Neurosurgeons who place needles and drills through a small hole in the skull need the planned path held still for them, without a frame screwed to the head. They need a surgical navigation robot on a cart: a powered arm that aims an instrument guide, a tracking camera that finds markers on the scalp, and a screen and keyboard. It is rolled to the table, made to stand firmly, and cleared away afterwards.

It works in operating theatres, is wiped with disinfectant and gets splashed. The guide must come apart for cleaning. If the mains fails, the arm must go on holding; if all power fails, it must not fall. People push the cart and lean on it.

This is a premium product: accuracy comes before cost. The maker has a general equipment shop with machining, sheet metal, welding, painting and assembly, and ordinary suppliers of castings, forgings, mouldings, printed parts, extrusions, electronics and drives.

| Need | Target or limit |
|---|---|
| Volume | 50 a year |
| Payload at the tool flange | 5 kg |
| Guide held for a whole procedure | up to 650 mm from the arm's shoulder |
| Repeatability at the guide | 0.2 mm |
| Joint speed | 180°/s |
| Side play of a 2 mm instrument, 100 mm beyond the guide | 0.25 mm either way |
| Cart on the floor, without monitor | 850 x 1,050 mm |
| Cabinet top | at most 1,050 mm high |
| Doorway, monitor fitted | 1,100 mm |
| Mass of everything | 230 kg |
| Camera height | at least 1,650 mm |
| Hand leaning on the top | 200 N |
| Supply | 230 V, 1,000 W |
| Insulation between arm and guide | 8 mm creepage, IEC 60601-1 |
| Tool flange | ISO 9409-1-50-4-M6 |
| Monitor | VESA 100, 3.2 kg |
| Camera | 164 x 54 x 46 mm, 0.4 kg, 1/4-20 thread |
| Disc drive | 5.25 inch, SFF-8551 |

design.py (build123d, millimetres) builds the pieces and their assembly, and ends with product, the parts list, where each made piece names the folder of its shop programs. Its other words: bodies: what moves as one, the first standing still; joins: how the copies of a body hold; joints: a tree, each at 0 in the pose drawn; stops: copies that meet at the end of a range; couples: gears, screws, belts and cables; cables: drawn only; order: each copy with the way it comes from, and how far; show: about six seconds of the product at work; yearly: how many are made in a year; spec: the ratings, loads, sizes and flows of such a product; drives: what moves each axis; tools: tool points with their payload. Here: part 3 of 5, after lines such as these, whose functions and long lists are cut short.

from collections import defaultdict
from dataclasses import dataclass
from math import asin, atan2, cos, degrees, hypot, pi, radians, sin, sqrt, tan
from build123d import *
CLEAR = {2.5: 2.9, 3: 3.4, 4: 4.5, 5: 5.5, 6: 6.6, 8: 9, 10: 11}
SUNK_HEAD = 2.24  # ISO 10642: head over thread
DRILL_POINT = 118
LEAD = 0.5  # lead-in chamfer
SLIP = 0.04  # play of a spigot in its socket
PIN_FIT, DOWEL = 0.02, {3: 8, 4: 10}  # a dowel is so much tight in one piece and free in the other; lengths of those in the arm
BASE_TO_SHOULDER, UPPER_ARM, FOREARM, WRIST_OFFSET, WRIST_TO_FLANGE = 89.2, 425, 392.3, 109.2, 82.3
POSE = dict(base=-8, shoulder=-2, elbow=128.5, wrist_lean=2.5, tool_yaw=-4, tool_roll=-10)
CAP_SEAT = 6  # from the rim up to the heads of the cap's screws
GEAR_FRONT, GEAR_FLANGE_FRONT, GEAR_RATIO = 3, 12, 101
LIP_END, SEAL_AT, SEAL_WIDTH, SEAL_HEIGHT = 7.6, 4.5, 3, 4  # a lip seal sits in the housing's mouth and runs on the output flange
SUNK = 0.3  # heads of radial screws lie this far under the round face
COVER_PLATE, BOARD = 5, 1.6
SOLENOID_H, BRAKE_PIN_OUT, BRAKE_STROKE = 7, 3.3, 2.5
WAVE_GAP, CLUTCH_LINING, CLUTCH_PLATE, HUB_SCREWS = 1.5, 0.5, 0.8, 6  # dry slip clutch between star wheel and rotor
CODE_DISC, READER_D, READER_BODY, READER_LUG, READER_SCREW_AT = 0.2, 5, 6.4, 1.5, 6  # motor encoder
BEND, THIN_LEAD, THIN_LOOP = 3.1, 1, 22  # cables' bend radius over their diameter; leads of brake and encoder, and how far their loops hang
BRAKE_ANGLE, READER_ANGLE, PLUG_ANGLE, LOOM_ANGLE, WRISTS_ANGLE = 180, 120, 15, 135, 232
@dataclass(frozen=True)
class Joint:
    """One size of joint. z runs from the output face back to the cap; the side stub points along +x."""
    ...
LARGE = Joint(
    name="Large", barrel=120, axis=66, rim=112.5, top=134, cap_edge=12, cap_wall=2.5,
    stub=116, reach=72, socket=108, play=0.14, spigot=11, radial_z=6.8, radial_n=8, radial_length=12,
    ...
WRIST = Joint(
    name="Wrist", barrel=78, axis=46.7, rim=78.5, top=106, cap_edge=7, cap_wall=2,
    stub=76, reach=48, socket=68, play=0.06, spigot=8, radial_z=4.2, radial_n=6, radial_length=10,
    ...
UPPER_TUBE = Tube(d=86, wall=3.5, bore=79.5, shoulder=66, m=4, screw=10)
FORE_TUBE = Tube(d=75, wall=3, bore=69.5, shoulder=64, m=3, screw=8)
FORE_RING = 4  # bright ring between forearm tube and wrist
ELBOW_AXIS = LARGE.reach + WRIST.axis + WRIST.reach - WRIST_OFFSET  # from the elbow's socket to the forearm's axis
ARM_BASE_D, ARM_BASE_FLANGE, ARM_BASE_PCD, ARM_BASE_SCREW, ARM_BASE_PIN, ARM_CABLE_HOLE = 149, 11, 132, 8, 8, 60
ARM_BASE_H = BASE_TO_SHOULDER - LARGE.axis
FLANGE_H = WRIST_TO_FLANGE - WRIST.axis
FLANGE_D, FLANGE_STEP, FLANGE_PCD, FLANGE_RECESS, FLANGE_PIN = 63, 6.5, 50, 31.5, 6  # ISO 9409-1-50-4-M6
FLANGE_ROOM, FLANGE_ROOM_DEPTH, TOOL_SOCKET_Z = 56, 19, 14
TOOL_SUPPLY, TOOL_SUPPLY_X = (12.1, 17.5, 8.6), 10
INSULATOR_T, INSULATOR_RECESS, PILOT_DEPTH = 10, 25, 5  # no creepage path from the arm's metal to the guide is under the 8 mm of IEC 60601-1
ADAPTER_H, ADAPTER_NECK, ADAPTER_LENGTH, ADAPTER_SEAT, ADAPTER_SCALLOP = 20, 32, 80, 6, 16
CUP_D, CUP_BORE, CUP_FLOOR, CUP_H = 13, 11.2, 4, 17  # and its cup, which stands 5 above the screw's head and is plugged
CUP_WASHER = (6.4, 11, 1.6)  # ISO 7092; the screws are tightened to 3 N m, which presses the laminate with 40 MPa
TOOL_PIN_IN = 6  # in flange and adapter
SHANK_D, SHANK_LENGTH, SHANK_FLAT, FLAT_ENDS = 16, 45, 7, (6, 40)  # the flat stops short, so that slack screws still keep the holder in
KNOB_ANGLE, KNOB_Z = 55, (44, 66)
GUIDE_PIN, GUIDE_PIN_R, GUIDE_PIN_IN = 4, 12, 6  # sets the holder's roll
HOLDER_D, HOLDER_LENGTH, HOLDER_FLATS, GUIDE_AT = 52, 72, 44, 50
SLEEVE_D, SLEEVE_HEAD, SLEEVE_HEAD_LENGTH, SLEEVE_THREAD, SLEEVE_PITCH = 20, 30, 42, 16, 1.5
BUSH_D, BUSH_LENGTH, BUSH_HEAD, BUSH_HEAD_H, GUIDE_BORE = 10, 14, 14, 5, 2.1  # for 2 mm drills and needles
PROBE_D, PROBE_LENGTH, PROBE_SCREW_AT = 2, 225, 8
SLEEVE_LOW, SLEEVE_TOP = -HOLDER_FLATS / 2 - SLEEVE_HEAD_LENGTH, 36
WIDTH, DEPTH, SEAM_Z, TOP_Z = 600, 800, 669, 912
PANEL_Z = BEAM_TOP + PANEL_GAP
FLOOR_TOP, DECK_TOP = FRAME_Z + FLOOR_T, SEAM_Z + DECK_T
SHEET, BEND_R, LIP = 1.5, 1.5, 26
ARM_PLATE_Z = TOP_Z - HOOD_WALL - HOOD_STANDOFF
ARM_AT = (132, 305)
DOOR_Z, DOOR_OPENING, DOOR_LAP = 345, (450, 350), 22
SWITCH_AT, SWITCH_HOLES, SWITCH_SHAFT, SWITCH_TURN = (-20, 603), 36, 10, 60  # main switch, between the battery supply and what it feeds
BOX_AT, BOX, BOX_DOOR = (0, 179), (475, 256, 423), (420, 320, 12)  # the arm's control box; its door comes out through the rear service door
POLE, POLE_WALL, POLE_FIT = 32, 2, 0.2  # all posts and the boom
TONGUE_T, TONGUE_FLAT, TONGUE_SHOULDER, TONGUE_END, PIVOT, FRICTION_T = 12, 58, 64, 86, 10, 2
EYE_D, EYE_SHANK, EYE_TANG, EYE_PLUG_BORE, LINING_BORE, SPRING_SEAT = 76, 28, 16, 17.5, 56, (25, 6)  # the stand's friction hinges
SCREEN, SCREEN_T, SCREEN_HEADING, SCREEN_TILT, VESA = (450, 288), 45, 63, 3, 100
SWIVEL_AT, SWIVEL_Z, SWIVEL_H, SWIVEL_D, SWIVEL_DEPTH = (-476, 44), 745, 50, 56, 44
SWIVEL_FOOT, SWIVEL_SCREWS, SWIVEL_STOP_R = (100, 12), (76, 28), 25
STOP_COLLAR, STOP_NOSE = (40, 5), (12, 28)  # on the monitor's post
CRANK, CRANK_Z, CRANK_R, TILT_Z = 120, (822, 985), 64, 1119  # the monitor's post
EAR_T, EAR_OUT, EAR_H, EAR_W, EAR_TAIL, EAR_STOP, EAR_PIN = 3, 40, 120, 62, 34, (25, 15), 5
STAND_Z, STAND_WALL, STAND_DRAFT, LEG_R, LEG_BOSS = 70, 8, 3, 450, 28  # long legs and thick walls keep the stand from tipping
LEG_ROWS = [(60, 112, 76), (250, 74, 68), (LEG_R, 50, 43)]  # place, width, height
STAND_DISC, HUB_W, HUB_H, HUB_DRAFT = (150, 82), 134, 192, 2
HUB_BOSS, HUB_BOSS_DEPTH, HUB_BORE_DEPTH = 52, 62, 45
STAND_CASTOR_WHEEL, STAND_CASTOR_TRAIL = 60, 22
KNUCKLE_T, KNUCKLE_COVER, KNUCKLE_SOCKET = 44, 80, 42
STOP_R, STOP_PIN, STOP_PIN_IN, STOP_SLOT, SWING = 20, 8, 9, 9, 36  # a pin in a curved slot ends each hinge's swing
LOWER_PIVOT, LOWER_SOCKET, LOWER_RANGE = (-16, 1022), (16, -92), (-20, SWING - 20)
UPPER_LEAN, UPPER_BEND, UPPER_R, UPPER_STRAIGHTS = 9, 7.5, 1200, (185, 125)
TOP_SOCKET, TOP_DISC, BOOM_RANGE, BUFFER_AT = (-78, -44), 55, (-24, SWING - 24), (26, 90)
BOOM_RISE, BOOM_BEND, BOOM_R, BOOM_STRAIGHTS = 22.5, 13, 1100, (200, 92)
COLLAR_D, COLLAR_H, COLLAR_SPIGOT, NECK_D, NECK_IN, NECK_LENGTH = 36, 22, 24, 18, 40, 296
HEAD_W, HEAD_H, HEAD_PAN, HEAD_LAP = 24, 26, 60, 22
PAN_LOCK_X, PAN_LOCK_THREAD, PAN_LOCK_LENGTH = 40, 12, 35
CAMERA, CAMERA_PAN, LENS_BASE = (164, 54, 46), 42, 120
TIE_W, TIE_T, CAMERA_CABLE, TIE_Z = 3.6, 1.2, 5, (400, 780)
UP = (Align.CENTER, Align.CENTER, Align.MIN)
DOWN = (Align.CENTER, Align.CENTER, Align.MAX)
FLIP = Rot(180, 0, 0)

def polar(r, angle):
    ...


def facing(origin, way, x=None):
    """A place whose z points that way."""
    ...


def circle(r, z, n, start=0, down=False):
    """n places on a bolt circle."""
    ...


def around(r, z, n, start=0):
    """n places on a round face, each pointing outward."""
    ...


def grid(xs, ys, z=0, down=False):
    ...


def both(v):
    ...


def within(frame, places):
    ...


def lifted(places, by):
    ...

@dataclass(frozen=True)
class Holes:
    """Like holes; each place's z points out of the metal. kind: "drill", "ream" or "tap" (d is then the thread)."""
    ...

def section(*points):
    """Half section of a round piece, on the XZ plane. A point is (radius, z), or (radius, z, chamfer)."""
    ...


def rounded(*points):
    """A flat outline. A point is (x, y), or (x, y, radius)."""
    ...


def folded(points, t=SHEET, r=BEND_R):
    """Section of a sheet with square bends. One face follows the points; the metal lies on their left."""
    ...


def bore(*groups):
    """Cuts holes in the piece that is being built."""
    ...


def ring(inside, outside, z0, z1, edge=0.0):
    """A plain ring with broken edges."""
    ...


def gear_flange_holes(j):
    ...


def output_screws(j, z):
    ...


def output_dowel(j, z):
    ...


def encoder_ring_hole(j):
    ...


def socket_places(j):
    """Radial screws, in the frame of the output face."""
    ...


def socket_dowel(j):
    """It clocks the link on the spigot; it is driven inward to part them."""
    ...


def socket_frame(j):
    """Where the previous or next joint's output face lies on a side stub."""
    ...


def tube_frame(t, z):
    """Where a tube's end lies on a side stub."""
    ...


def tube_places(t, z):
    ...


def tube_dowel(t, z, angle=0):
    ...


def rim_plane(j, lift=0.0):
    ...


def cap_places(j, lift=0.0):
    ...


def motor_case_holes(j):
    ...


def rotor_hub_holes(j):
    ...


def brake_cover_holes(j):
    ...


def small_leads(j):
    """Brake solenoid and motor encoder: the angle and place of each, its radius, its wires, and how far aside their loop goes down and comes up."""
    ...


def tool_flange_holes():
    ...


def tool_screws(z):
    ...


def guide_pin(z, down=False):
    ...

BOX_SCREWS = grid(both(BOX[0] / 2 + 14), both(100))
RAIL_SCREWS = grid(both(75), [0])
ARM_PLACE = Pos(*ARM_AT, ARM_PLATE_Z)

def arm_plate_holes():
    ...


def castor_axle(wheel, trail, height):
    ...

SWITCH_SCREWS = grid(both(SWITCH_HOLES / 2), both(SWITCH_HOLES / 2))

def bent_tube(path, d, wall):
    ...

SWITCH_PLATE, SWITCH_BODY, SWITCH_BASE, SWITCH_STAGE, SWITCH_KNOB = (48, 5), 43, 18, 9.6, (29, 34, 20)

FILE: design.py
def switch_terminal(x, y, stage=1):
    """The head of a terminal's screw; x and y are 1 or -1."""
    return facing((x * (SWITCH_BODY / 2 - 1.5), y * SWITCH_BODY / 4, -SHEET - SWITCH_BASE - (stage + 0.5) * SWITCH_STAGE), (x, 0, 0))


def switch_holes():
    return Holes(lifted(SWITCH_SCREWS, -SHEET), 4, 12, "tap")


def make_switch_plate():
    wide, t = SWITCH_PLATE
    with BuildPart() as plate:
        with BuildSketch():
            RectangleRounded(wide, wide, 3)
        extrude(amount=t)
        fillet(plate.edges().group_by(Axis.Z)[-1], 1)
        with Locations(*[Rot(0, 0, -a) * Pos(0, SWITCH_KNOB[0] / 2 + 2.8, t) for a in (0, SWITCH_TURN)]):
            Box(1, 3, 0.8, mode=Mode.SUBTRACT)  # off and on
        bore(Holes([Pos(0, 0, t)], SWITCH_SHAFT - 2, t, counter=(SWITCH_KNOB[0] + 1, 1.5)), Holes(lifted(SWITCH_SCREWS, t), 4.2, t, counter=(8.2, t / 2)))
    return plate.part


def make_switch_body():
    """Indexing part and two contact stages, whose terminals lie sunk in its sides."""
    terminals = [switch_terminal(x, y, stage) for x in both(1) for y in both(1) for stage in range(2)]
    with BuildPart() as body:
        with BuildSketch(Plane.XY.offset(-SHEET)):
            RectangleRounded(SWITCH_BODY, SWITCH_BODY, 4)
        extrude(amount=-SWITCH_BASE)
        with Locations((0, 0, -SHEET - SWITCH_BASE)):
            Box(SWITCH_BODY, SWITCH_BODY - 3, 2 * SWITCH_STAGE + 2, align=DOWN)
        with Locations(*terminals):
            Box(7.5, 7.5, 6, mode=Mode.SUBTRACT)
            Cylinder(3, 3, align=DOWN)
        bore(switch_holes(), Holes([Pos(0, 0, -SHEET)], SWITCH_SHAFT - 4, 5.5))
    return body.part


def make_switch_knob():
    (disc, grip, high), t = SWITCH_KNOB, SWITCH_PLATE[1]
    with BuildPart() as knob:
        shaft = SWITCH_SHAFT / 2 - 2.1
        revolve(section((0, -SHEET - 5), (shaft, -SHEET - 5), (shaft, t - 1.3), (disc / 2, t - 1.3), (disc / 2, t + 3.3), (0, t + 3.3)), Axis.Z)
        with BuildSketch(Plane.XY.offset(t + 3)):
            SlotOverall(grip, 8, rotation=90)
        extrude(amount=high - 3, taper=3)
    return knob.part


def cased_unit(size, screws, m):
    """A closed case on a mounting sheet that stands out at both sides."""
    with BuildPart() as unit:
        Box(*size, align=UP)
        fillet(unit.edges().filter_by(Axis.Y).group_by(Axis.Z)[-1], 5)
        Box(size[0] + 40, size[1] - 30, 2, align=UP)
        with Locations((0, -size[1] / 2, size[2] / 2)), GridLocations(10, 1, 9, 1):
            Box(4, 4, size[2] / 2, mode=Mode.SUBTRACT)  # air slots
        bore(Holes(lifted(screws, 2), CLEAR[m], 2))
    return unit.part


def make_transformer():
    with BuildPart() as toroid:
        revolve(Plane.XZ * rounded((4.5, 0), (90, 0, 12), (90, 84, 16), (4.5, 84)), Axis.Z)
    return toroid.part


def rail_section():
    """EN 60715 top hat, 35 x 7.5."""
    return Plane.YZ * folded([(-17.5, 6.5), (-13.5, 6.5), (-13.5, 0), (13.5, 0), (13.5, 6.5), (17.5, 6.5)], 1, 0.8)


def make_din_rail():
    with BuildPart() as rail:
        extrude(rail_section(), 85, both=True)
        bore(Holes(lifted(RAIL_SCREWS, 1), CLEAR[5], 1))
    return rail.part


def make_terminal_blocks():
    with BuildPart() as blocks:
        half = [(0, 7.5), (16, 7.5), (16, 21), (17.55, 21), (17.55, 6.5), (17, 6.5), (17, 6), (18, 4), (18.75, 4), (18.75, 22), (22, 22), (22, 33), (0, 33)]  # with its catch
        for side in both(1):
            extrude(Plane.YZ * rounded(*[(side * y, z) for y, z in half]), (14 * 8.5 - 0.5) / 2, both=True)
        with Locations((0, 0, 33)), GridLocations(8.5, 1, 14, 1):
            Box(8, 26, 13, align=UP)
    return blocks.part


LUG_T, LOCK_WASHER_T = 0.8, 0.6


def make_earth_lug():
    with BuildPart() as lug:
        with BuildSketch():
            Circle(5)
            Rectangle(4, 16, align=(Align.CENTER, Align.MIN))
            Circle(2.65, mode=Mode.SUBTRACT)
        extrude(amount=LUG_T)
        with Locations(facing((0, 9, 2), (0, 1, 0))):
            Cylinder(2, 7, align=UP)
    return lug.part


def make_lock_washer():
    return ring(5.3, 10, 0, LOCK_WASHER_T)


BOX_FOOT, BOX_WALL, GLAND_Y, GLAND_H, GLANDS = 10, 1.5, -84, 12, {"pedal": -200, "mains": -170, "battery": -140, "network": -110, "stop": -50, "fan": 10}
BOX_DOORWAY = facing((0, BOX[1] / 2, DOOR_Z - FLOOR_TOP), (0, 1, 0), (-1, 0, 0))
ARM_SOCKET, ARM_PLUG_D, ARM_PLUG_THREAD, ARM_PLUG_H = Pos(ARM_AT[0], GLAND_Y, BOX_FOOT + BOX[2] + GLAND_H), 23, 10, 45  # M23 x 1


def in_box(x, z):
    """A place on the control box's back wall, with z pointing to its door."""
    return facing((x, BOX_WALL - BOX[1] / 2, z), (0, 1, 0), (-1, 0, 0))


def box_supplies():
    """The 48 V and the 12 V supply, and the braking chopper with its resistor."""
    with BuildPart() as supplies:
        for place, size in ((in_box(-115, 350), (218, 105, 63)), (in_box(115, 150), (159, 97, 38)), (in_box(115, 55), (165, 60, 40))):
            with Locations(place):
                Box(*size, align=UP)
            with Locations(place * Pos(0, 0, size[2])), GridLocations(12, 1, 8, 1):
                Box(4, size[1] - 30, 3, mode=Mode.SUBTRACT)
    return supplies.part


def box_boards():
    """The processor board and the safety board."""
    with BuildPart() as boards:
        processor, safety = in_box(-115, 170), in_box(115, 330)
        for place, (w, h) in ((processor, (170, 170)), (safety, (220, 160))):
            with Locations(place), GridLocations(w - 13, h - 13, 2, 2):
                Cylinder(3, 8, align=UP)
            with Locations(place * Pos(0, 0, 8)):
                Box(w, h, BOARD, align=UP)
        for place, pitch, count, size in ((processor, 7, 9, (3, 60, 26)),  # heat sink
                                          (processor * Pos(0, -72), 30, 5, (20, 24, 16)),  # sockets
                                          (safety * Pos(0, -55), 17, 11, (12, 34, 24)),  # terminal blocks
                                          (safety * Pos(40, 35), 55, 2, (45, 58, 57))):  # the two contactors
            with Locations(place * Pos(0, 0, 8)), GridLocations(pitch, 1, count, 1):
                Box(*size, align=UP)
    return boards.part


def box_door():
    """A shallow pan, which its lock holds on the case."""
    w, h, t = BOX_DOOR
    with BuildPart() as door:
        for inset, mode in ((0, Mode.ADD), (BOX_WALL, Mode.SUBTRACT)):
            with BuildSketch():
                RectangleRounded(w - 2 * inset, h - 2 * inset, 8 - inset)
            extrude(amount=t - inset, mode=mode)
        with Locations((w / 2 - 30, 0, t + 2)):
            Cylinder(11, t + 2, align=DOWN)  # lock
            Box(2, 9, 8, mode=Mode.SUBTRACT)
    return door.part


def make_control_box():
    """Steel case for building in, on two mounting bars, with a locked door, a carrying handle, and cable glands and the arm's socket in its roof."""
    w, d, h = BOX
    with BuildPart() as case:
        with Locations((0, 0, BOX_FOOT)):
            Box(w, d, h, align=UP)
        fillet(case.edges().filter_by(Axis.Y), 8)
        with Locations((0, 0, BOX_FOOT + BOX_WALL)):
            Box(w - 8, d - 2 * BOX_WALL, h - 2 * BOX_WALL, align=UP, mode=Mode.SUBTRACT)
        with Locations(BOX_DOORWAY):
            Box(BOX_DOOR[0] - 20, BOX_DOOR[1] - 20, 10, mode=Mode.SUBTRACT)
        with Locations((0, 0, h / 3)), GridLocations(1, 12, 1, 9):
            Box(2 * w, 4, 90, mode=Mode.SUBTRACT)  # air slots in both sides
        with Locations(*[(0, p.position.Y) for p in BOX_SCREWS[:2]]):
            Box(w + 50, 30, BOX_FOOT, align=UP)
        bore(Holes(lifted(BOX_SCREWS, BOX_FOOT), CLEAR[6], BOX_FOOT))
        with Locations(*grid(GLANDS.values(), [GLAND_Y], BOX_FOOT + h)):
            Cylinder(11, GLAND_H, align=UP)
        with Locations(ARM_SOCKET):
            Cylinder(ARM_PLUG_D / 2, GLAND_H, align=DOWN)
        with BuildSketch(Plane.XZ), Locations((0, BOX_FOOT + h)):
            Trapezoid(170, 46, 60, align=(Align.CENTER, Align.MIN))
            Trapezoid(116, 30, 65, align=(Align.CENTER, Align.MIN), mode=Mode.SUBTRACT)
        extrude(amount=11, both=True)
        add([box_supplies(), box_boards(), BOX_DOORWAY * box_door()])
    return case.part


def make_arm_plug():
    inside = ARM_PLUG_D / 2
    with BuildPart() as plug:
        revolve(section((0, 0), (inside, 0), (inside, -ARM_PLUG_THREAD), (13.5, -ARM_PLUG_THREAD, LEAD), (13.5, 10, LEAD), (11, 10), (11, ARM_PLUG_H - 10), (6, ARM_PLUG_H), (0, ARM_PLUG_H)), Axis.Z)
    return plug.part


# ================================================================ monitor mount
def tongue_hole():
    return Holes([facing((0, -TONGUE_T / 2, 0), (0, -1, 0))], PIVOT + 0.05, TONGUE_T, "ream")


def make_monitor_tongue():
    """The eye that is welded into the post's end. The eye's axis is y; the spigot points along +z."""
    spigot = POLE / 2 - POLE_WALL - 0.1
    with BuildPart() as tongue:
        revolve(section((0, -POLE / 2), (POLE / 2, -POLE / 2), (POLE / 2, TONGUE_SHOULDER), (spigot, TONGUE_SHOULDER), (spigot, TONGUE_END, 1), (0, TONGUE_END)), Axis.Z)
        with Locations(*[(0, y, TONGUE_FLAT) for y in both((POLE + TONGUE_T) / 2)]):
            Box(2 * POLE, POLE, TONGUE_END, align=DOWN, mode=Mode.SUBTRACT)
        with BuildSketch(Plane.XZ):
            Rectangle(2 * POLE, POLE, align=(Align.CENTER, Align.MAX))
            Circle(POLE / 2, mode=Mode.SUBTRACT)
        extrude(amount=POLE, both=True, mode=Mode.SUBTRACT)
        bore(tongue_hole())
    return tongue.part


def make_friction_washer():
    return ring(PIVOT + 0.4, POLE - 2, 0, FRICTION_T)


SWIVEL_REACH = -WIDTH / 2 - SWIVEL_AT[0]


def monitor_bracket_holes():
    foot = [facing((SWIVEL_REACH - SWIVEL_FOOT[1], y, SWIVEL_H / 2 + z), (-1, 0, 0)) for y in both(SWIVEL_SCREWS[0] / 2) for z in both(SWIVEL_SCREWS[1] / 2)]
    return [Holes(foot, CLEAR[6], SWIVEL_FOOT[1]), Holes(around(SWIVEL_D / 2, SWIVEL_H / 2, 1, 180), 6, (SWIVEL_D - POLE) / 2 + 1, "tap"),
            Holes([Pos(SWIVEL_STOP_R, 0, SWIVEL_H)], STOP_PIN - 0.02, 10, "ream", blind=True)]

def make_monitor_bracket():
    inner, half = SWIVEL_REACH - SWIVEL_FOOT[1], SWIVEL_FOOT[0] / 2
    with BuildPart() as bracket:
        with BuildSketch() as plan:
            add(rounded((0, -15), (inner, -15, 11), (inner, -half, 3), (SWIVEL_REACH, -half), (SWIVEL_REACH, half), (inner, half, 3), (inner, 15, 11), (0, 15)))
            Circle(SWIVEL_D / 2)
            fillet([v for v in plan.vertices() if 0 < v.X < SWIVEL_D / 2], 11)
        extrude(amount=SWIVEL_H)
        with Locations((0, 0, SWIVEL_H)):
            CounterBoreHole(10, (POLE + POLE_FIT) / 2, SWIVEL_DEPTH)
        bore(*monitor_bracket_holes())
    return bracket.part


CRANK_FOOT = SWIVEL_Z + SWIVEL_H - SWIVEL_DEPTH
CRANK_POINTS = [(0, 0, 0), (0, 0, CRANK_Z[0] - CRANK_FOOT), (-CRANK, 0, CRANK_Z[1] - CRANK_FOOT), (-CRANK, 0, TILT_Z - TONGUE_SHOULDER - CRANK_FOOT)]
CRANK_ANGLE = degrees(atan2(CRANK, CRANK_Z[1] - CRANK_Z[0]))


def make_monitor_post():
    with BuildLine() as path:
        FilletPolyline(*CRANK_POINTS, radius=CRANK_R)
    return bent_tube(path.wire(), POLE, POLE_WALL)


def make_stop_collar():
    """Its nose meets the pin in the bracket, so that the leads aren't wound up."""
    with BuildPart() as collar:
        with BuildSketch() as outline:
            Circle(STOP_COLLAR[0] / 2)
            RectangleRounded(STOP_NOSE[1], STOP_NOSE[0], 1.5, align=(Align.MAX, Align.CENTER))
            Circle(POLE / 2 + 0.15, mode=Mode.SUBTRACT)
        extrude(outline.sketch, STOP_COLLAR[1])
    return collar.part


def ear_stop_holes():
    """The stop pin is pressed into the first of one ear, and lies in the second of the other."""
    tight, wide = ([facing((EAR_X + EAR_T, EAR_STOP[0], z), (1, 0, 0))] for z in both(EAR_STOP[1]))
    return [Holes(tight, EAR_PIN - 0.02, EAR_T, "ream"), Holes(wide, EAR_PIN + 0.3, EAR_T)]


EAR_X = TONGUE_T / 2 + FRICTION_T


def make_monitor_ear():
    """One of two angles between tongue and monitor. x runs along the pivot, -y to the monitor."""
    with BuildPart() as ear:
        extrude(folded([(EAR_X + EAR_T, EAR_TAIL), (EAR_X + EAR_T, EAR_T - EAR_OUT), (EAR_W, EAR_T - EAR_OUT)][::-1], EAR_T, EAR_T), EAR_H / 2, both=True)
        with BuildSketch(Plane.YZ):
            with Locations((10 - EAR_OUT, 0)):
                Rectangle(3 * EAR_OUT, 2 * EAR_H, align=(Align.MIN, Align.CENTER))
            add(rounded((-EAR_OUT, -EAR_H / 2), (16 - EAR_OUT, -EAR_H / 2, 4), (EAR_TAIL, -20, 10), (EAR_TAIL, 20, 10), (16 - EAR_OUT, EAR_H / 2, 4), (-EAR_OUT, EAR_H / 2)), mode=Mode.SUBTRACT)
        extrude(amount=EAR_W, mode=Mode.SUBTRACT)
        bore(Holes([facing((EAR_X + EAR_T, 0, 0), (1, 0, 0))], PIVOT + 0.3, EAR_T), *ear_stop_holes(),
             Holes([facing((VESA / 2, EAR_T - EAR_OUT, z), (0, 1, 0)) for z in both(VESA / 2)], CLEAR[4], EAR_T))
    return ear.part


def vesa_holes():
    return Holes([facing((x, 0, z), (0, 1, 0)) for x in both(VESA / 2) for z in both(VESA / 2)], 4, 9, "tap")  # VESA 100


def make_monitor():
    with BuildPart() as monitor:
        with BuildSketch(Plane.XZ):
            RectangleRounded(240, 170, 20)
        with BuildSketch(Plane.XZ.offset(SCREEN_T - 18)):
            RectangleRounded(SCREEN[0] - 40, SCREEN[1] - 40, 20)
        loft()
        with BuildSketch(Plane.XZ.offset(SCREEN_T)):
            RectangleRounded(*SCREEN, 4)
        extrude(amount=-18)
        with Locations((0, -SCREEN_T, 3)):
            Box(SCREEN[0] - 22, 3, SCREEN[1] - 28, mode=Mode.SUBTRACT)  # the screen lies behind its bezel
        bore(vesa_holes())
    return monitor.part


# ================================================================ camera stand
def stand_body(inset):
    """Four tapering legs, a low disc and the square hub; with an inset, the room under them."""
    lean, foot = tan(radians(STAND_DRAFT)), -1.0 * bool(inset)
    with BuildPart() as leg:
        for x, width, height in LEG_ROWS:
            half, top = width / 2 - inset, height - inset
            with BuildSketch(Plane.YZ.offset(x)):
                add(rounded((-half + foot * lean, foot), (half - foot * lean, foot), (half - top * lean, top, 13 - inset), (top * lean - half, top, 13 - inset)))
        loft()
    with BuildPart() as hub:
        for z in (foot, HUB_H - inset):
            more = (HUB_H - z) * tan(radians(HUB_DRAFT)) - inset
            with BuildSketch(Plane.XY.offset(z)):
                RectangleRounded(HUB_W + 2 * more, HUB_W + 2 * more, 26 + more, rotation=45)
        loft(ruled=True)
        fillet(hub.edges().group_by(Axis.Z)[-1], 14 - inset)
    with BuildPart() as body:
        r, top = STAND_DISC[0] - inset, STAND_DISC[1] - inset
        revolve(Plane.XZ * rounded((0, foot), (r - foot * lean, foot), (r - top * lean, top - 4, 26 - inset), (0, top + 4)), Axis.Z)
        add(hub.part)
        with PolarLocations(0, 4):
            add(leg.part)
    return body.part


def leg_bosses():
    lean, height = tan(radians(STAND_DRAFT)), LEG_ROWS[-1][2] + 5
    boss = Solid.revolve(Plane.XZ * rounded((0, 0), (LEG_BOSS, 0), (LEG_BOSS - height * lean, height, 8), (0, height)), 360, Axis.Z)
    return [place * boss for place in circle(LEG_R, 0, 4)]


def stand_outside():
    with BuildPart() as outside:
        add(stand_body(0))
        add(leg_bosses())
    return outside.part


def stand_core():
    with BuildPart() as core:
        add(stand_body(STAND_WALL))
        add(leg_bosses(), mode=Mode.SUBTRACT)
        with Locations((0, 0, HUB_H - 1)):
            Cone(HUB_BOSS / 2 - 3, HUB_BOSS / 2, HUB_BOSS_DEPTH - 1, align=DOWN, mode=Mode.SUBTRACT)
    return core.part


def stand_base_holes():
    top = [Pos(0, 0, HUB_H)]
    return [Holes(circle(LEG_R, 0, 4, down=True), 10, 18, "tap", blind=True), Holes(top, CLEAR[10], HUB_BOSS_DEPTH), Holes(top, POLE + POLE_FIT, HUB_BORE_DEPTH, blind=True)]


def make_stand_base():
    with BuildPart() as base:
        add(stand_outside())
        add(stand_core(), mode=Mode.SUBTRACT)
        bore(*stand_base_holes())
    return base.part


def make_stand_castor_stem():
    with BuildPart() as stem:
        revolve(section((0, -24), (4, -24), (4, -3), (9, -3), (9, 0), (5, 0), (5, 15, 0.8), (0, 15)), Axis.Z)
    return stem.part


def make_stand_castor_hood():
    axle = castor_axle(STAND_CASTOR_WHEEL, STAND_CASTOR_TRAIL, STAND_Z)
    with BuildPart() as hood:
        with Locations(axle):
            Cylinder(STAND_CASTOR_WHEEL / 2 - 3, 16)
            Cylinder(4, 50)
        with Locations(Pos(axle.position) * Pos(10, 0, 23.5)):
            Box(21, 16, 3.5, align=(Align.MIN, Align.CENTER, Align.MIN))  # brake lever
        with Locations((0, 0, -3.05)):
            Cylinder(7.5, 34, align=DOWN)
            Cylinder(4.05, 21.2, align=DOWN, mode=Mode.SUBTRACT)
    return hood.part


def make_stand_castor_wheels():
    with BuildPart() as wheels:
        for side in both(1):
            revolve(Plane.XZ * rounded((4.05, 8.3 * side), (STAND_CASTOR_WHEEL / 2, 8.3 * side), (STAND_CASTOR_WHEEL / 2, 26 * side, 7), (4.05, 27 * side)), Axis.Z)
    return wheels.part


POINT_SLOPE = 1 / tan(radians(DRILL_POINT / 2))
LOWER_POST_Z = STAND_Z + HUB_H - HUB_BORE_DEPTH - POINT_SLOPE * POLE_FIT / 2
PLUG_T, PLUG_SPIGOT, PLUG_NOSE = 4, 20, 5  # its nose seats in the cone of the base's socket
LOWER_POST_LENGTH = LOWER_PIVOT[1] + LOWER_SOCKET[1] + KNUCKLE_SOCKET - LOWER_POST_Z - PLUG_T


def make_lower_post():
    return ring(POLE - 2 * POLE_WALL, POLE, 0, LOWER_POST_LENGTH)


def plug_hole():
    return Holes([Pos(0, 0, -PLUG_NOSE) * FLIP], 10, PLUG_NOSE + PLUG_T + PLUG_SPIGOT, "tap")


def make_post_plug():
    spigot = POLE / 2 - POLE_WALL - 0.1
    with BuildPart() as plug:
        revolve(section((0, -PLUG_NOSE), (POLE / 2 - PLUG_NOSE / POINT_SLOPE, -PLUG_NOSE), (POLE / 2, 0), (POLE / 2, PLUG_T), (spigot, PLUG_T),
                        (spigot, PLUG_T + PLUG_SPIGOT, 1), (0, PLUG_T + PLUG_SPIGOT)), Axis.Z)
        bore(plug_hole())
    return plug.part


def bow(straights, radius, angle):
    """A post that starts along +z and bends toward -x (or +x, for a negative angle): its path, and the frame at its end."""
    side = 1 if angle > 0 else -1
    turn = lambda a: Pos(-side * radius, 0, straights[0]) * Rot(0, -a, 0) * Pos(side * radius, 0, 0)
    end = turn(angle) * Pos(0, 0, straights[1])
    return [(0, 0, 0), *(turn(a).position for a in (0, angle / 2, angle)), end.position], end


def bowed_tube(*shape):
    points = bow(*shape)[0]
    with BuildLine() as path:
        Line(*points[:2])
        ThreePointArc(*points[1:4])
        Line(*points[3:])
    return bent_tube(path.wire(), POLE, POLE_WALL)


UPPER_POST = (UPPER_STRAIGHTS, UPPER_R, UPPER_BEND)
BOOM = (BOOM_STRAIGHTS, BOOM_R, -BOOM_BEND)


def make_upper_post():
    return bowed_tube(*UPPER_POST)


def make_boom():
    return bowed_tube(*BOOM)


def make_cable_tie(d, apart):
    """Round a post and a cable, which lies so far from its axis on the +y side."""
    with BuildPart() as tie:
        for more, mode in ((TIE_T, Mode.ADD), (0, Mode.SUBTRACT)):
            r, small = POLE / 2 + more, d / 2 + 0.5 + more
            lean = degrees(asin((r - small) / apart))
            with BuildSketch() as loop:
                Circle(r)
                with Locations((0, apart)):
                    Circle(small)
                (x0, y0), (x1, y1) = polar(r, lean), polar(small, lean)
                Polygon((x0, y0), (x1, apart + y1), (-x1, apart + y1), (-x0, y0), align=None)
            extrude(loop.sketch, TIE_W / 2, both=True, mode=mode)
    return tie.part


# Knuckles are drawn flat, about their pivot: x and y lie in the stand's plane, y along the post; z points to the cover
LINING_Z, POCKET_Z, POCKET_R = -TONGUE_T / 2 - FRICTION_T, -TONGUE_T / 2 - 1, KNUCKLE_COVER / 2 + 1
KNUCKLE_EDGE = 6
LOWER_AIM = 90 + UPPER_LEAN  # the eyes' directions, as set
TOP_AIM = BOOM_RISE - UPPER_LEAN - UPPER_BEND


def eye_hole():
    return Holes([Pos(0, 0, TONGUE_T)], PIVOT + 0.05, TONGUE_T, "ream")


def make_stand_eye():
    """The disc that turns between the linings; its shank points along y, and its tang is welded into a plug."""
    half, span = EYE_SHANK / 2, SWING - degrees((STOP_SLOT - STOP_PIN) / STOP_R)
    with BuildPart() as eye:
        with BuildSketch() as outline:
            Circle(EYE_D / 2)
            Rectangle(EYE_SHANK, TONGUE_FLAT, align=(Align.CENTER, Align.MIN))
            fillet([v for v in outline.vertices() if abs(abs(v.X) - half) < 0.01 and v.Y < EYE_D / 2], 8)
            Rectangle(TONGUE_T, TONGUE_FLAT + EYE_TANG, align=(Align.CENTER, Align.MIN))
            SlotArc(Edge.make_circle(STOP_R, start_angle=270 - span / 2, end_angle=270 + span / 2), STOP_SLOT, mode=Mode.SUBTRACT)
        extrude(amount=TONGUE_T)
        bore(eye_hole())
    return eye.part


def make_eye_plug():
    spigot = POLE / 2 - POLE_WALL - 0.1
    with BuildPart() as plug:
        revolve(section((EYE_PLUG_BORE / 2, TONGUE_FLAT), (POLE / 2, TONGUE_FLAT, LEAD), (POLE / 2, TONGUE_SHOULDER), (spigot, TONGUE_SHOULDER),
                        (spigot, TONGUE_END, 1), (EYE_PLUG_BORE / 2, TONGUE_END)), Axis.Z)
    return plug.part


def make_friction_lining():
    return ring(LINING_BORE, EYE_D, 0, FRICTION_T)


def pin_angle(aim, travel):
    return aim + sum(travel) / 2 + 180


def knuckle_holes(socket, aim, travel):
    back = -KNUCKLE_T / 2
    return [Holes([Pos(0, 0, POCKET_Z)], PIVOT + 0.05, POCKET_Z - back, "ream"),
            Holes(circle(STOP_R, POCKET_Z, 1, pin_angle(aim, travel)), STOP_PIN - 0.02, STOP_PIN_IN, "ream", blind=True),
            Holes(grid([socket[0]], (socket[1] + 13, socket[1] + 31), back, down=True), 6, (KNUCKLE_T - POLE) / 2 + 1, "tap")]


def socket_place(socket):
    return facing((*socket, 0), (0, -1, 0))


def knuckle(outline, pocket, socket, holes):
    with BuildPart() as part:
        extrude(outline, KNUCKLE_T / 2, both=True)
        fillet([e for face in part.faces().filter_by(Plane.XY) for e in face.outer_wire().edges()], KNUCKLE_EDGE)
        extrude(Plane.XY.offset(POCKET_Z) * pocket, KNUCKLE_T, mode=Mode.SUBTRACT)
        add(ring(LINING_BORE - 0.4, EYE_D + 0.4, LINING_Z, POCKET_Z), mode=Mode.SUBTRACT)
        with Locations((0, 0, -KNUCKLE_T / 2)):
            Cylinder(SPRING_SEAT[0] / 2, SPRING_SEAT[1], align=UP, mode=Mode.SUBTRACT)
        with Locations(socket_place(socket)):
            Hole((POLE + POLE_FIT) / 2, KNUCKLE_SOCKET)
        bore(*holes)
    return part.part


def lower_knuckle_outline():
    """A block with a loop handle at its back."""
    foot = LOWER_SOCKET[1]
    with BuildSketch() as outline:
        add(rounded((44, foot, 7), (44, 42, 34), (-50, 42, 24), (-92, 8, 50), (-92, -92, 50), (-54, -126, 14), (-22, foot, 12)))
        add(rounded((-56, 6, 8.5), (-56, -96, 8.5), (-74, -80, 10), (-74, -8, 10)), mode=Mode.SUBTRACT)
    return outline.sketch


def lower_knuckle_pocket():
    with BuildSketch() as pocket:
        Circle(POCKET_R)
        Polygon((-POCKET_R, 0), (0, -30), (70, -30), (70, 70), (-POCKET_R, 70), align=None)
    return pocket.sketch


def lower_knuckle_holes():
    return knuckle_holes(LOWER_SOCKET, LOWER_AIM, LOWER_RANGE)


def make_lower_knuckle():
    return knuckle(lower_knuckle_outline(), lower_knuckle_pocket(), LOWER_SOCKET, lower_knuckle_holes())


def top_knuckle_outline():
    """A round housing, with the post's socket and a horn behind it."""
    x, foot = TOP_SOCKET
    with BuildSketch() as outline:
        add(rounded((x - 25, foot, 7), (-20, foot), (BUFFER_AT[0], 30), (BUFFER_AT[0], 128, 9), (-56, 82, 150), (x - 25, 14, 70)))
        Circle(TOP_DISC)
        fillet([v for v in outline.vertices() if abs(hypot(v.X, v.Y) - TOP_DISC) < 0.01 and v.X < TOP_DISC - 1], 11)
    return outline.sketch


def top_knuckle_pocket():
    with BuildSketch() as pocket:
        Circle(POCKET_R)
        Polygon((0, 0), polar(90, TOP_AIM + BOOM_RANGE[0] - 30), (110, 0), polar(90, TOP_AIM + BOOM_RANGE[1] + 30), align=None)
    return pocket.sketch


def top_knuckle_holes():
    return knuckle_holes(TOP_SOCKET, TOP_AIM, BOOM_RANGE) + [Holes([facing((*BUFFER_AT, 0), (1, 0, 0))], 6, 10, "tap", blind=True)]


def make_top_knuckle():
    return knuckle(top_knuckle_outline(), top_knuckle_pocket(), TOP_SOCKET, top_knuckle_holes())


def cover_pin_hole():
    """The stop pin keeps the cover from turning, and so from working the nut loose."""
    return Holes([Pos(STOP_R, 0, -1) * FLIP], STOP_PIN + 0.2, 8, blind=True)


def make_knuckle_cover():
    hole, sink, boss = PIVOT / 2 + 0.1, SUNK_HEAD * PIVOT / 2, LINING_BORE / 2 - 0.2
    with BuildPart() as cover:
        top = KNUCKLE_T / 2 + LINING_Z
        revolve(Plane.XZ * rounded((hole, -1), (boss, -1), (boss, 0), (KNUCKLE_COVER / 2, 0), (KNUCKLE_COVER / 2, top, KNUCKLE_EDGE), (sink, top), (hole, top - sink + hole)), Axis.Z)
        bore(cover_pin_hole())
    return cover.part


def make_buffer():
    with BuildPart() as part:
        revolve(Plane.XZ * rounded((0, -8), (3, -8), (3, 0), (10, 0), (10, 16, 6), (0, 16)), Axis.Z)
    return part.part


def collar_hole():
    return Holes(around(COLLAR_D / 2, COLLAR_H / 2, 1, 90), 6, (COLLAR_D - NECK_D) / 2 + 1, "tap")


def make_boom_collar():
    spigot = POLE / 2 - POLE_WALL - 0.1
    with BuildPart() as collar:
        revolve(section((NECK_D / 2 + 0.05, -COLLAR_SPIGOT), (spigot, -COLLAR_SPIGOT, 1), (spigot, 0), (COLLAR_D / 2, 0, 1), (COLLAR_D / 2, COLLAR_H, 3), (NECK_D / 2 + 0.05, COLLAR_H, LEAD)), Axis.Z)
        bore(collar_hole())
    return collar.part


NECK_EYE = NECK_LENGTH - NECK_D / 2


def neck_hole():
    return Holes([facing((0, 0, NECK_EYE), (0, -1, 0))], 6, NECK_D / 2, "tap")


def make_neck():
    """A rod whose end is halved, to lap the head block."""
    with BuildPart() as neck:
        Cylinder(NECK_D / 2, NECK_LENGTH, align=UP)
        with Locations((0, 0, NECK_EYE - HEAD_LAP)):
            Box(2 * NECK_D, NECK_D, NECK_LENGTH, align=(Align.CENTER, Align.MAX, Align.MIN), mode=Mode.SUBTRACT)
        bore(neck_hole())
    return neck.part


def head_block_holes():
    below = lambda x: [facing((x, -HEAD_H / 2, 0), (0, -1, 0))]
    return [Holes([Pos(0, 0, HEAD_W / 2)], 6.1, HEAD_W / 2 - 1), Holes(below(HEAD_PAN), 6.5, HEAD_H), Holes(below(PAN_LOCK_X), CLEAR[5], HEAD_H - PAN_LOCK_THREAD - 1, blind=True),
            Holes([facing((PAN_LOCK_X, HEAD_H / 2, 0), (0, 1, 0))], 5, PAN_LOCK_THREAD + 1, "tap")]


def make_head_block():
    """Drawn about its tilt axis z; x points forward and y up."""
    with BuildPart() as block:
        with BuildSketch():
            add(rounded((-HEAD_H / 2, -HEAD_H / 2, 10), (HEAD_PAN + 13, -HEAD_H / 2, 3), (HEAD_PAN + 13, HEAD_H / 2, 3), (-HEAD_H / 2, HEAD_H / 2, 10)))
        extrude(amount=HEAD_W / 2, both=True)
        with Locations((HEAD_LAP, 0, 1)):
            Box(4 * HEAD_LAP, 2 * HEAD_H, HEAD_W, align=(Align.MAX, Align.CENTER, Align.MAX), mode=Mode.SUBTRACT)
        bore(*head_block_holes())
    return block.part


def make_head_washer():
    return ring(6.6, 16, 0, 1)


CAMERA_THREAD, CAMERA_PITCH, CAMERA_SCREW = 6.35, 1.27, 34.9  # 1/4-20 UNC


def make_camera():
    with BuildPart() as camera:
        Box(*CAMERA, align=UP)
        fillet(camera.edges(), 12)
        with Locations(*[facing((x, -CAMERA[1] / 2, CAMERA[2] / 2), (0, -1, 0)) for x in both(LENS_BASE / 2)]):
            Hole(8, 5)
        with Locations(FLIP):
            Hole(CAMERA_THREAD / 2, 10)
    return camera.part


def make_lens():
    with BuildPart() as lens:
        revolve(section((0, -5), (8, -5), (8, -1.5), (4, -0.7), (0, -0.5)), Axis.Z)
    return lens.part


# ================================================================ where everything goes, and in which order
PLACES, BODIES, JOINS, JOINTS, STOPS, COUPLES, DRIVES, CABLES = defaultdict(list), defaultdict(list, cart=[]), [], [], [], [], [], []
X, Y, Z = Vector(1, 0, 0), Vector(0, 1, 0), Vector(0, 0, 1)
WORLD = Location()


def turn(angle):
    return Rot(0, 0, angle)


def point(frame, at=(0, 0, 0)):
    return [round(c, 4) for c in (frame * Pos(at)).position]


def way(frame, along=Z):
    return [round(c, 6) for c in (frame * Pos(along)).position - frame.position]


def put(name, body, *places):
    """Places copies of a piece on a body, and returns their names."""
    first = len(PLACES[name])
    PLACES[name] += places
    names = [f"{name}-{k + 1}" for k in range(first, len(PLACES[name]))]
    BODIES[body] += names
    return names


def last(name, back=0):
    return f"{name}-{len(PLACES[name]) - back}"


def come(copies, frame, along, travel):
    return {"put": copies, "from": way(frame, along), "travel": travel}


def fit(name, body, places, travel=40, along=Z):
    """Copies that each come in along their own axis; those that come the same way share a step."""
    places = places if isinstance(places, list) else [places]
    sets = defaultdict(list)
    for copy, place in zip(put(name, body, *places), places):
        sets[tuple(way(place, along))].append(copy)
    return [{"put": copies, "from": list(direction), "travel": travel} for direction, copies in sets.items()]


def group(name, steps, frame=WORLD, along=Z, travel=100):
    """What is built aside, and then brought in as one."""
    return [{"group": name, "steps": steps}, come([f"@{name}"], frame, along, travel)]


def band(name, body, place):
    return [{"put": put(name, body, place), "in_place": "opened"}]


def join(how, one, *others):
    JOINS.extend([one, other, how] for other in others)


def joint(name, kind, on, moves, frame, along=Z, **more):
    JOINTS.append({"name": name, "type": kind, "on": on, "moves": moves, "at": point(frame), "axis": way(frame, along), **more})


def run(body, frame, r, *points):
    """A stretch of cable through the points, bent at each corner with the radius r."""
    path = [Vector(*p) for p in points]
    ways = [(b - a).normalized() for a, b in zip(path, path[1:])]
    marks = [(path[0], ways[0])]
    for at, before, after in zip(path[1:], ways, ways[1:]):
        half = radians(before.get_angle(after)) / 2
        middle = at + (after - before).normalized() * r * (1 / cos(half) - 1)
        marks += [(at - before * r * tan(half), before), (middle, (before + after).normalized()), (at + after * r * tan(half), after)]
    marks.append((path[-1], ways[-1]))
    marks = [m for m, following in zip(marks, marks[1:] + [None]) if not following or (m[0] - following[0]).length > 0.2]
    return [[body, point(frame, at), way(frame, direction)] for at, direction in marks]


def backward(stretch):
    return [[body, at, [-c for c in direction]] for body, at, direction in stretch[::-1]]


def cable(d, through, finish="black rubber"):
    CABLES.append({"d": d, "finish": finish, "through": through})


# ---------------------------------------------------------------- arm
JOINT_SCREWS = {
    LARGE: dict(gear="Cap screw M4x20", output="Cap screw M4x10", hub="Low head screw M3x40", cover="Cap screw M3x20", board="Cap screw M3x6", cap="Cap screw M3x12", radial="Sunk screw M4x12"),
    WRIST: dict(gear="Cap screw M3x16", output="Cap screw M3x8", hub="Button screw M3x30", cover="Cap screw M2p5x16", board="Cap screw M2p5x6", cap="Cap screw M2p5x12", radial="Sunk screw M3x10")}


@dataclass(frozen=True)
class Axle:
    """One axis of the arm: its joint, and the frames and bodies of that joint's housing and output."""

    name: str
    j: Joint
    housing: str
    H: Location
    case: str
    O: Location
    output: str
    angle: float
    turns_housing: bool = False


def dowel(m, body, place, tight_in):
    """Its outer end lies at the place."""
    steps = fit(f"Dowel {m}x{DOWEL[m]}", body, place * FLIP, 20, -Z)
    join("press", tight_in, last(f"Dowel {m}x{DOWEL[m]}"))
    return steps


def build_joint(a):
    """A joint, still without board and cap. It comes apart again by its screws."""
    j, H, O, case, output, rotor = a.j, a.H, a.O, a.case, a.output, f"{a.name} rotor"
    n, screw, star = j.name, JOINT_SCREWS[j], f"{a.name} star wheel"
    up = lambda z: H * Pos(0, 0, z)
    gear = put(f"{n} gear housing", case, H) + put(f"{n} gear output", output, O) + put(f"{n} gear rollers", case, H) + put(f"{n} gear input", rotor, H)
    stator = (fit(f"{n} motor case", case, H) + [come(put(f"{n} stator", case, H) + put(f"{n} windings", case, H), H, -Z, 70)]
              + fit(f"{n} lead bush", case, within(H, motor_case_holes(j)[2].places), 15))
    bearing = put(f"{n} rotor bearing outer", case, up(j.wall_z)) + put(f"{n} rotor bearing inner", rotor, up(j.wall_z))  # pressed on while the input shaft is backed
    plate = fit(f"{n} clutch plate", rotor, up(j.hub_end)) + fit(f"{n} clutch lining", rotor, up(j.hub_end - CLUTCH_LINING), 10, -Z)
    pin, reader = H * circle(j.pin_r, j.cover_top, 1, BRAKE_ANGLE)[0], H * turn(READER_ANGLE) * Pos(j.reader_r, 0, j.cover_top)
    cover = (fit(f"{n} brake cover", case, H)
             + [come(put(f"{n} tube bearing outer", case, up(j.ceiling)) + put(f"{n} tube bearing inner", output, O * Pos(0, 0, j.ceiling)), H, -Z, 25),
                come(put(f"{n} brake solenoid", case, pin) + put(f"{n} brake pin", f"{a.name} brake", pin), H, Z, 25)]
             + fit("Encoder reader", case, reader) + fit("Cap screw M2p5x6", case, reader * Pos(READER_SCREW_AT, 0, READER_LUG)))
    cartridge = ([come(gear, H, Z, 60)] + fit(f"{n} rotor hub", rotor, H) + fit(f"{n} rotor", rotor, H)
                 + group(f"{a.name} stator", stator, H, Z, 90) + [come(bearing, H, Z, 25)] + fit(f"{n} wave spring", rotor, up(j.star_z - WAVE_GAP))
                 + fit(f"{n} star wheel", star, up(j.star_z)) + group(f"{a.name} clutch plate", plate, H, Z, 30)
                 + fit(f"{n} encoder disc", rotor, up(j.hub_end + CLUTCH_PLATE)) + fit(screw["hub"], rotor, within(H, lifted(rotor_hub_holes(j).places, CLUTCH_PLATE + CODE_DISC)), 50)
                 + group(f"{a.name} brake cover", cover, H, Z, 30) + fit(screw["cover"], case, within(H, brake_cover_holes(j)[0].places)))
    flange = fit(f"{n} output flange", output, O) + fit(f"{n} cable tube", output, O) + dowel(j.m, output, O * output_dowel(j, -j.floor)[0], last(f"{n} output flange"))
    steps = (fit(a.housing, case, H) + group(f"{a.name} cartridge", cartridge, H, -Z, 130) + fit(screw["gear"], case, within(H, gear_flange_holes(j).places))
             + fit(f"{n} seal", case, up(SEAL_AT), 15, -Z) + group(f"{a.name} output", flange, H, -Z, 130) + fit(screw["output"], output, within(O, output_screws(j, -j.floor)))
             + fit(f"{n} encoder ring", output, H) + fit("Set screw M2x3", output, within(H, encoder_ring_hole(j).places), 6)
             + fit(f"{n} standoff", case, within(H, brake_cover_holes(j)[1].places)))
    join("glue", last(f"{n} motor case"), last(f"{n} stator"))
    join("glue", last(f"{n} clutch plate"), last(f"{n} clutch lining"))
    join("glue", last(f"{n} rotor hub"), last(f"{n} rotor"))
    join("press", last(f"{n} rotor hub"), last(f"{n} rotor bearing inner"))
    join("glue", last(f"{n} brake cover"), last(f"{n} tube bearing outer"))
    join("press", last(f"{n} motor case"), last(f"{n} lead bush"))
    join("glue", last(f"{n} cable tube"), last(f"{n} output flange"))
    join("press", last(a.housing), last(f"{n} seal"))
    parent, child = (output, case) if a.turns_housing else (case, output)
    joint(a.name, "hinge", parent, child, H, range=[-360 - a.angle, 360 - a.angle])
    joint(rotor, "hinge", case, rotor, H)
    # With friction of 0.35 to 0.45 on the lining and 0.1 to 0.2 on the spring, a large joint slips at 195 to 280 N m and a wrist at 23 to 33
    joint(star, "hinge", rotor, star, H, holds_by=[last(f"{n} wave spring"), last(f"{n} star wheel")])
    joint(f"{a.name} brake", "slide", case, f"{a.name} brake", pin, range=[-BRAKE_STROKE, 0], holds_by=[last(f"{n} brake solenoid"), last(f"{n} brake pin")])
    COUPLES.append({"follows": rotor, "drive": a.name, "ratio": GEAR_RATIO * (-1 if a.turns_housing else 1), "between": [gear[3], gear[1]], "unit": True})
    DRIVES.append({"joint": a.name, "by": [last(f"{n} stator"), last(f"{n} rotor")], "rated": j.rated, "peak": j.peak, "speed": 180, "brake": True})
    wire_joint(a)
    return steps


def wire_joint(a):
    """The leads have service loops, so that they are plugged in while the board is held above the rim."""
    j, d = a.j, a.j.lead
    beside = lambda y, z: (*polar(j.plug_r, degrees(y / j.plug_r)), z)
    for y, colour in ((-d, "brown"), (0, "black"), (d, "grey")):
        low, far = j.lead_z - 14 * d + y, 11 * d - y
        points = ((j.stator / 2 - j.stator_rim - 1.5, y, j.lead_z), beside(y, j.lead_z), beside(y, low), beside(far, low), beside(far, j.lead_z - 5 * d),
                  beside(-y, j.board_z - 5 * d), beside(-y, j.board_z))
        cable(d, run(a.case, a.H * turn(PLUG_ANGLE), BEND * d, *points), f"{colour} rubber")
    level, outside = j.cover_top + 2, lambda y, z: (sqrt(j.socket_r ** 2 - y * y), y, z)
    for angle, r, body, colours, down, up in small_leads(j):
        for k, colour in enumerate(colours):
            off = (k - (len(colours) - 1) / 2) * THIN_LEAD
            low = level - THIN_LOOP + (off if up > down else -off)
            points = ((r + off, -body, level), (r + off, down + off, level), outside(down + off, level), outside(down + off, low), outside(up - off, low), outside(up - off, j.board_z))
            cable(THIN_LEAD, run(a.case, a.H * turn(angle), BEND * THIN_LEAD, *points), f"{colour} rubber")


def close_joint(a):
    """Board and cap go on once the links are joined and the loom is threaded."""
    j, H, n, screw = a.j, a.H, a.j.name, JOINT_SCREWS[a.j]
    board = fit(f"{n} driver board", a.case, H * Pos(0, 0, j.board_z)) + fit("Encoder chip", a.case, H * circle(j.chip_r, j.board_z, 1, j.chip_angle)[0], 10, -Z)
    join("solder", last(f"{n} driver board"), last("Encoder chip"))
    return (group(f"{a.name} board", board, H, Z, 40) + fit(screw["board"], a.case, within(H, lifted(brake_cover_holes(j)[1].places, j.standoff + BOARD)))
            + fit(f"{n} gasket", a.case, H * Location(rim_plane(j))) + fit(f"{n} cap", a.case, H) + fit(screw["cap"], a.case, within(H, cap_places(j, CAP_SEAT))))


def through_tube(a, d, plug_angle=LOOM_ANGLE):
    """The loom from a plug on top of a joint's board down its cable tube."""
    j, top = a.j, a.j.board_z + BOARD + 3.5
    return (run(a.case, a.H * turn(plug_angle), BEND * d, (j.post_r * 0.7, 0, top), (0, 0, top), (0, 0, j.axis))
            + [[a.output, point(a.O, (0, 0, 0)), way(a.O, -Z)]])


def through_stub(a, d, slack=False):
    """The loom from the plug under a joint's board out of its side stub. A slack turn takes up the twist of the joint that sits on the stub."""
    j, plug = a.j, polar(a.j.plug_r, -PLUG_ANGLE)
    x, wide, low = (j.case / 2 + j.reach - j.spigot) / 2, 7 * d, j.web_end + 1 + d
    loop = [(*plug, j.axis + wide), (x, -wide, j.axis + 2 * d), (x, -wide, low), (x, wide, low), (x, wide, j.axis + wide), (x, 0, j.axis + wide), (x, 0, j.axis)]
    short = [(*plug, j.board_z - 12), (j.plug_r - 1, 0, j.axis + 22), (j.plug_r - 1, 0, j.axis)]
    return run(a.case, a.H, BEND * d, (*plug, j.board_z), *(loop if slack else short), (j.reach - 2, 0, j.axis))


def socket_screws(j, frame, body, spigot):
    """Dowel, radial screws and their band, on the link that takes a spigot. Like all screws of the arm, they are set with thread locker."""
    sunk = lambda places: within(frame, lifted(places, -SUNK))
    return (dowel(j.m, body, sunk(socket_dowel(j))[0], spigot) + fit(JOINT_SCREWS[j]["radial"], body, sunk(socket_places(j)), 25)
            + band(f"{j.name} band", body, frame * Pos(0, 0, -j.band)))


def tube_screws(t, frame, body, spigot, dowel_angle=0):
    name, sunk = "Upper arm" if t is UPPER_TUBE else "Forearm", lambda places: within(frame, lifted(places, -SUNK))
    return (dowel(t.m, body, sunk(tube_dowel(t, t.screw_at, dowel_angle))[0], spigot) + fit(f"Sunk screw M{t.m}x{t.screw}", body, sunk(tube_places(t, t.screw_at)), 25)
            + band(f"{name} band", body, frame * Pos(0, 0, 0.5)))


WRIST_TURN = POSE["shoulder"] + POSE["elbow"] - POSE["wrist_lean"]
O1 = ARM_PLACE * Pos(0, 0, ARM_BASE_H)
H1 = O1 * turn(90 + POSE["base"])
O2 = H1 * socket_frame(LARGE)
H2 = O2 * turn(POSE["shoulder"])
H3 = H2 * Pos(UPPER_ARM, 0, 0) * turn(180)
O3 = H3 * turn(180 + POSE["elbow"])
H4 = O3 * Pos(FOREARM, 0, -ELBOW_AXIS) * Rot(0, 180, 0) * Pos(0, 0, -WRIST.axis)
O4 = H4 * turn(180 + WRIST_TURN)
H5 = O4 * socket_frame(WRIST).inverse()
O5 = H5 * turn(POSE["tool_yaw"] - 90)
H6 = O5 * socket_frame(WRIST).inverse()
O6 = H6 * turn(POSE["tool_roll"])
TOOL = O6 * Pos(0, 0, -FLANGE_H) * FLIP
ADAPTER = TOOL * Pos(0, 0, INSULATOR_T)
GUIDE = ADAPTER * facing((0, 0, ADAPTER_LENGTH + GUIDE_AT), (1, 0, 0), (0, 0, 1))
AXLES = [Axle("base", LARGE, "Base housing", H1, "shoulder", O1, "cart", POSE["base"], True),
         Axle("shoulder", LARGE, "Arm housing", H2, "upper arm", O2, "shoulder", POSE["shoulder"], True),
         Axle("elbow", LARGE, "Arm housing", H3, "upper arm", O3, "forearm", POSE["elbow"]),
         Axle("wrist 1", WRIST, "Wrist housing", H4, "forearm", O4, "inner wrist", WRIST_TURN),
         Axle("wrist 2", WRIST, "Wrist housing", H5, "inner wrist", O5, "outer wrist", POSE["tool_yaw"]),
         Axle("wrist 3", WRIST, "Wrist housing", H6, "outer wrist", O6, "tool", POSE["tool_roll"])]

def build_arm():
    j1, j2, j3, j4, j5, j6 = AXLES
    unit = lambda a, frame, along: group(f"{a.name} joint", build_joint(a), frame, along, 60)
    upper, elbow, fore = H2 * tube_frame(UPPER_TUBE, LARGE.axis), H3 * tube_frame(UPPER_TUBE, LARGE.axis), O3 * tube_frame(FORE_TUBE, -ELBOW_AXIS)
    wrist = H4 * socket_frame(WRIST)
    flange = (fit("Tool flange", "tool", O6) + fit("Tool supply", "tool", O6 * Pos(TOOL_SUPPLY_X, 0, -FLANGE_ROOM_DEPTH))
              + fit("Tool socket", "tool", within(O6, tool_flange_holes()[2].places)))
    links = (build_joint(j1)
             + fit("Arm base", "cart", ARM_PLACE, along=-Z) + socket_screws(LARGE, O1, "cart", "Large output flange-1") + band("Base seal", "cart", ARM_PLACE)
             + unit(j2, O2, Z) + socket_screws(LARGE, O2, "shoulder", "Large output flange-2")
             + fit("Upper arm tube", "upper arm", upper) + tube_screws(UPPER_TUBE, upper, "upper arm", "Arm housing-1")
             + unit(j3, upper, Z) + tube_screws(UPPER_TUBE, elbow, "upper arm", "Arm housing-2")
             + fit("Elbow", "forearm", O3, along=-Z) + socket_screws(LARGE, O3, "forearm", "Large output flange-3")
             + fit("Forearm tube", "forearm", fore) + tube_screws(FORE_TUBE, fore, "forearm", "Elbow-1")
             + fit("Forearm ring", "forearm", wrist, along=-Z) + tube_screws(FORE_TUBE, wrist * Pos(0, 0, FORE_RING), "forearm", "Forearm ring-1", 180)
             + unit(j4, wrist, -Z) + socket_screws(WRIST, wrist, "forearm", "Forearm ring-1")
             + unit(j5, O4, -Z) + socket_screws(WRIST, O4, "inner wrist", "Wrist output flange-1")
             + unit(j6, O5, -Z) + socket_screws(WRIST, O5, "outer wrist", "Wrist output flange-2")
             + group("tool flange", flange, O6, -Z, 40) + socket_screws(WRIST, O6, "tool", "Wrist output flange-3")
             + [step for a in AXLES for step in close_joint(a)])
    plug = Pos(*BOX_AT, FLOOR_TOP) * ARM_SOCKET
    steps = (fit("Arm base pin", "cart", within(ARM_PLACE, circle(ARM_BASE_PCD / 2, -12, 2))) + group("arm", links)
             + [{"put": put("Cap screw M8x30", "cart", *within(Pos(0, 0, ARM_PLATE_Z), arm_plate_holes()[1].places)), "path": [[0, 0, -50], [0, -90, 0], [300, 0, 0]]},
                {"put": put("Arm plug", "cart", plug), "path": [[0, 0, 200], [0, 130, 0], [300, 0, 0]]}])
    join("press", "Arm plate-1", "Arm base pin-1", "Arm base pin-2")
    join("glue", "Tool flange-1", "Tool supply-1")
    join("glue", "Arm base-1", "Base seal-1")
    big, small, (x, y, z) = LARGE.loom, WRIST.loom, plug.position
    cable(big, run("cart", WORLD, 30, (x, y, z + ARM_PLUG_H), (x, y, 640), (*ARM_AT, 640), (*ARM_AT, ARM_PLATE_Z)) + backward(through_tube(j1, big)))
    cable(big, through_stub(j1, big, slack=True) + backward(through_tube(j2, big)))
    cable(big, through_stub(j2, big) + backward(through_stub(j3, big)))
    cable(small, through_tube(j3, small, WRISTS_ANGLE) + run("forearm", O3, 25, (0, 0, -20), (0, 0, -ELBOW_AXIS), (FORE_TUBE.shoulder, 0, -ELBOW_AXIS)) + backward(through_stub(j4, small)))
    cable(small, through_tube(j4, small) + backward(through_stub(j5, small, slack=True)))
    cable(small, through_tube(j5, small) + backward(through_stub(j6, small, slack=True)))
    wide, supply, level = 20, TOOL_SUPPLY_X + TOOL_SUPPLY[0] / 2, 2 - TOOL_SOCKET_Z
    slack = [(x, y, level) for x, y in ((0, 0), (0, -wide), (-wide, -wide), (-wide, wide), (supply, wide), (supply, TOOL_SUPPLY[1] / 2))]
    cable(small, through_tube(j6, small) + run("tool", O6, BEND * small, (0, 0, -2), *slack))
    cable(small, run("tool", O6 * Pos(0, 0, -2 - TOOL_SOCKET_Z), BEND * small, (TOOL_SUPPLY_X, 0, 0), (9 - WRIST.stub / 2, 0, 0)))
    return steps


def build_guide():
    probe, shoulder = GUIDE * Pos(0, 0, SLEEVE_TOP + BUSH_HEAD_H), ADAPTER * Pos(0, 0, ADAPTER_LENGTH)
    adapter = (fit("Tool adapter", "tool", ADAPTER) + fit("Tool pin", "tool", TOOL * Pos(FLANGE_PCD / 2, 0, -TOOL_PIN_IN), 25, -Z) + fit("Tool insulator", "tool", TOOL, 25, -Z)
               + fit("Insulating bush", "tool", within(ADAPTER, tool_screws(ADAPTER_SEAT))))
    holder = fit("Guide holder", "tool", shoulder) + fit("Guide pin", "tool", shoulder * guide_pin(GUIDE_PIN_IN, down=True)[0], 60)
    steps = (group("tool adapter", adapter, TOOL, Z, 40)
             + fit("Small washer M6", "tool", within(ADAPTER, tool_screws(ADAPTER_SEAT + CUP_FLOOR)), 20)
             + fit("Cap screw M6x30", "tool", within(ADAPTER, tool_screws(ADAPTER_SEAT + CUP_FLOOR + CUP_WASHER[2])), 50) + fit("Cup plug", "tool", within(ADAPTER, tool_screws(ADAPTER_SEAT + CUP_H)), 15)
             + group("guide holder", holder, TOOL, Z, 60)
             + fit("Thumb screw M5x12", "tool", [ADAPTER * p for z in KNOB_Z for p in around(SHANK_FLAT + 12, z, 1, KNOB_ANGLE)])
             + fit("Guide sleeve", "tool", GUIDE, 80, -Z) + fit("Guide bush", "tool", [GUIDE * Pos(0, 0, SLEEVE_TOP), GUIDE * Pos(0, 0, SLEEVE_LOW) * FLIP])
             + fit("Guide nut", "tool", GUIDE * Pos(0, 0, HOLDER_FLATS / 2)) + fit("Probe", "probe", probe, PROBE_LENGTH + 10)
             + fit("Thumb screw M5x16", "tool", within(GUIDE, around(PROBE_D / 2 + 16, SLEEVE_LOW + PROBE_SCREW_AT, 1, -90)))
             + fit("Thumb screw M5x16", "tool", shoulder * Pos(0, 0, GUIDE_AT + (SLEEVE_D - SLIP) / 2 + 16)))
    for k in range(1, 5):
        join("press", f"Insulating bush-{k}", f"Cup plug-{k}")
    join("glue", "Tool adapter-1", "Tool pin-1")
    join("press", "Guide holder-1", "Guide pin-1")
    joint("probe", "slide", "tool", "probe", probe, range=[0, PROBE_LENGTH - SLEEVE_TOP + SLEEVE_LOW - 15], comes_out=True, holds_by=["Thumb screw M5x16-1", "Probe-1"])
    STOPS.append({"joint": "probe", "at": 0, "between": ["Probe-1", "Guide bush-1"]})
    return steps


# ---------------------------------------------------------------- cart
FRONT, REAR = Pos(0, -DEPTH / 2, PANEL_Z), Pos(0, DEPTH / 2, PANEL_Z) * turn(180)
GLAND_TOP = FLOOR_TOP + BOX_FOOT + BOX[2] + GLAND_H
CASTOR_TURNS = (0, 90, 0, 90)


def side(x):
    """The plane of a side plate or upper panel whose left face lies at x."""
    return facing((x, 0, 0), (1, 0, 0), (0, 1, 0))


def clinch_nuts(sheet, places):
    steps = fit("Clinch nut", "cart", places, 10)
    join("press", sheet, *[last("Clinch nut", k) for k in range(len(places))])
    return steps
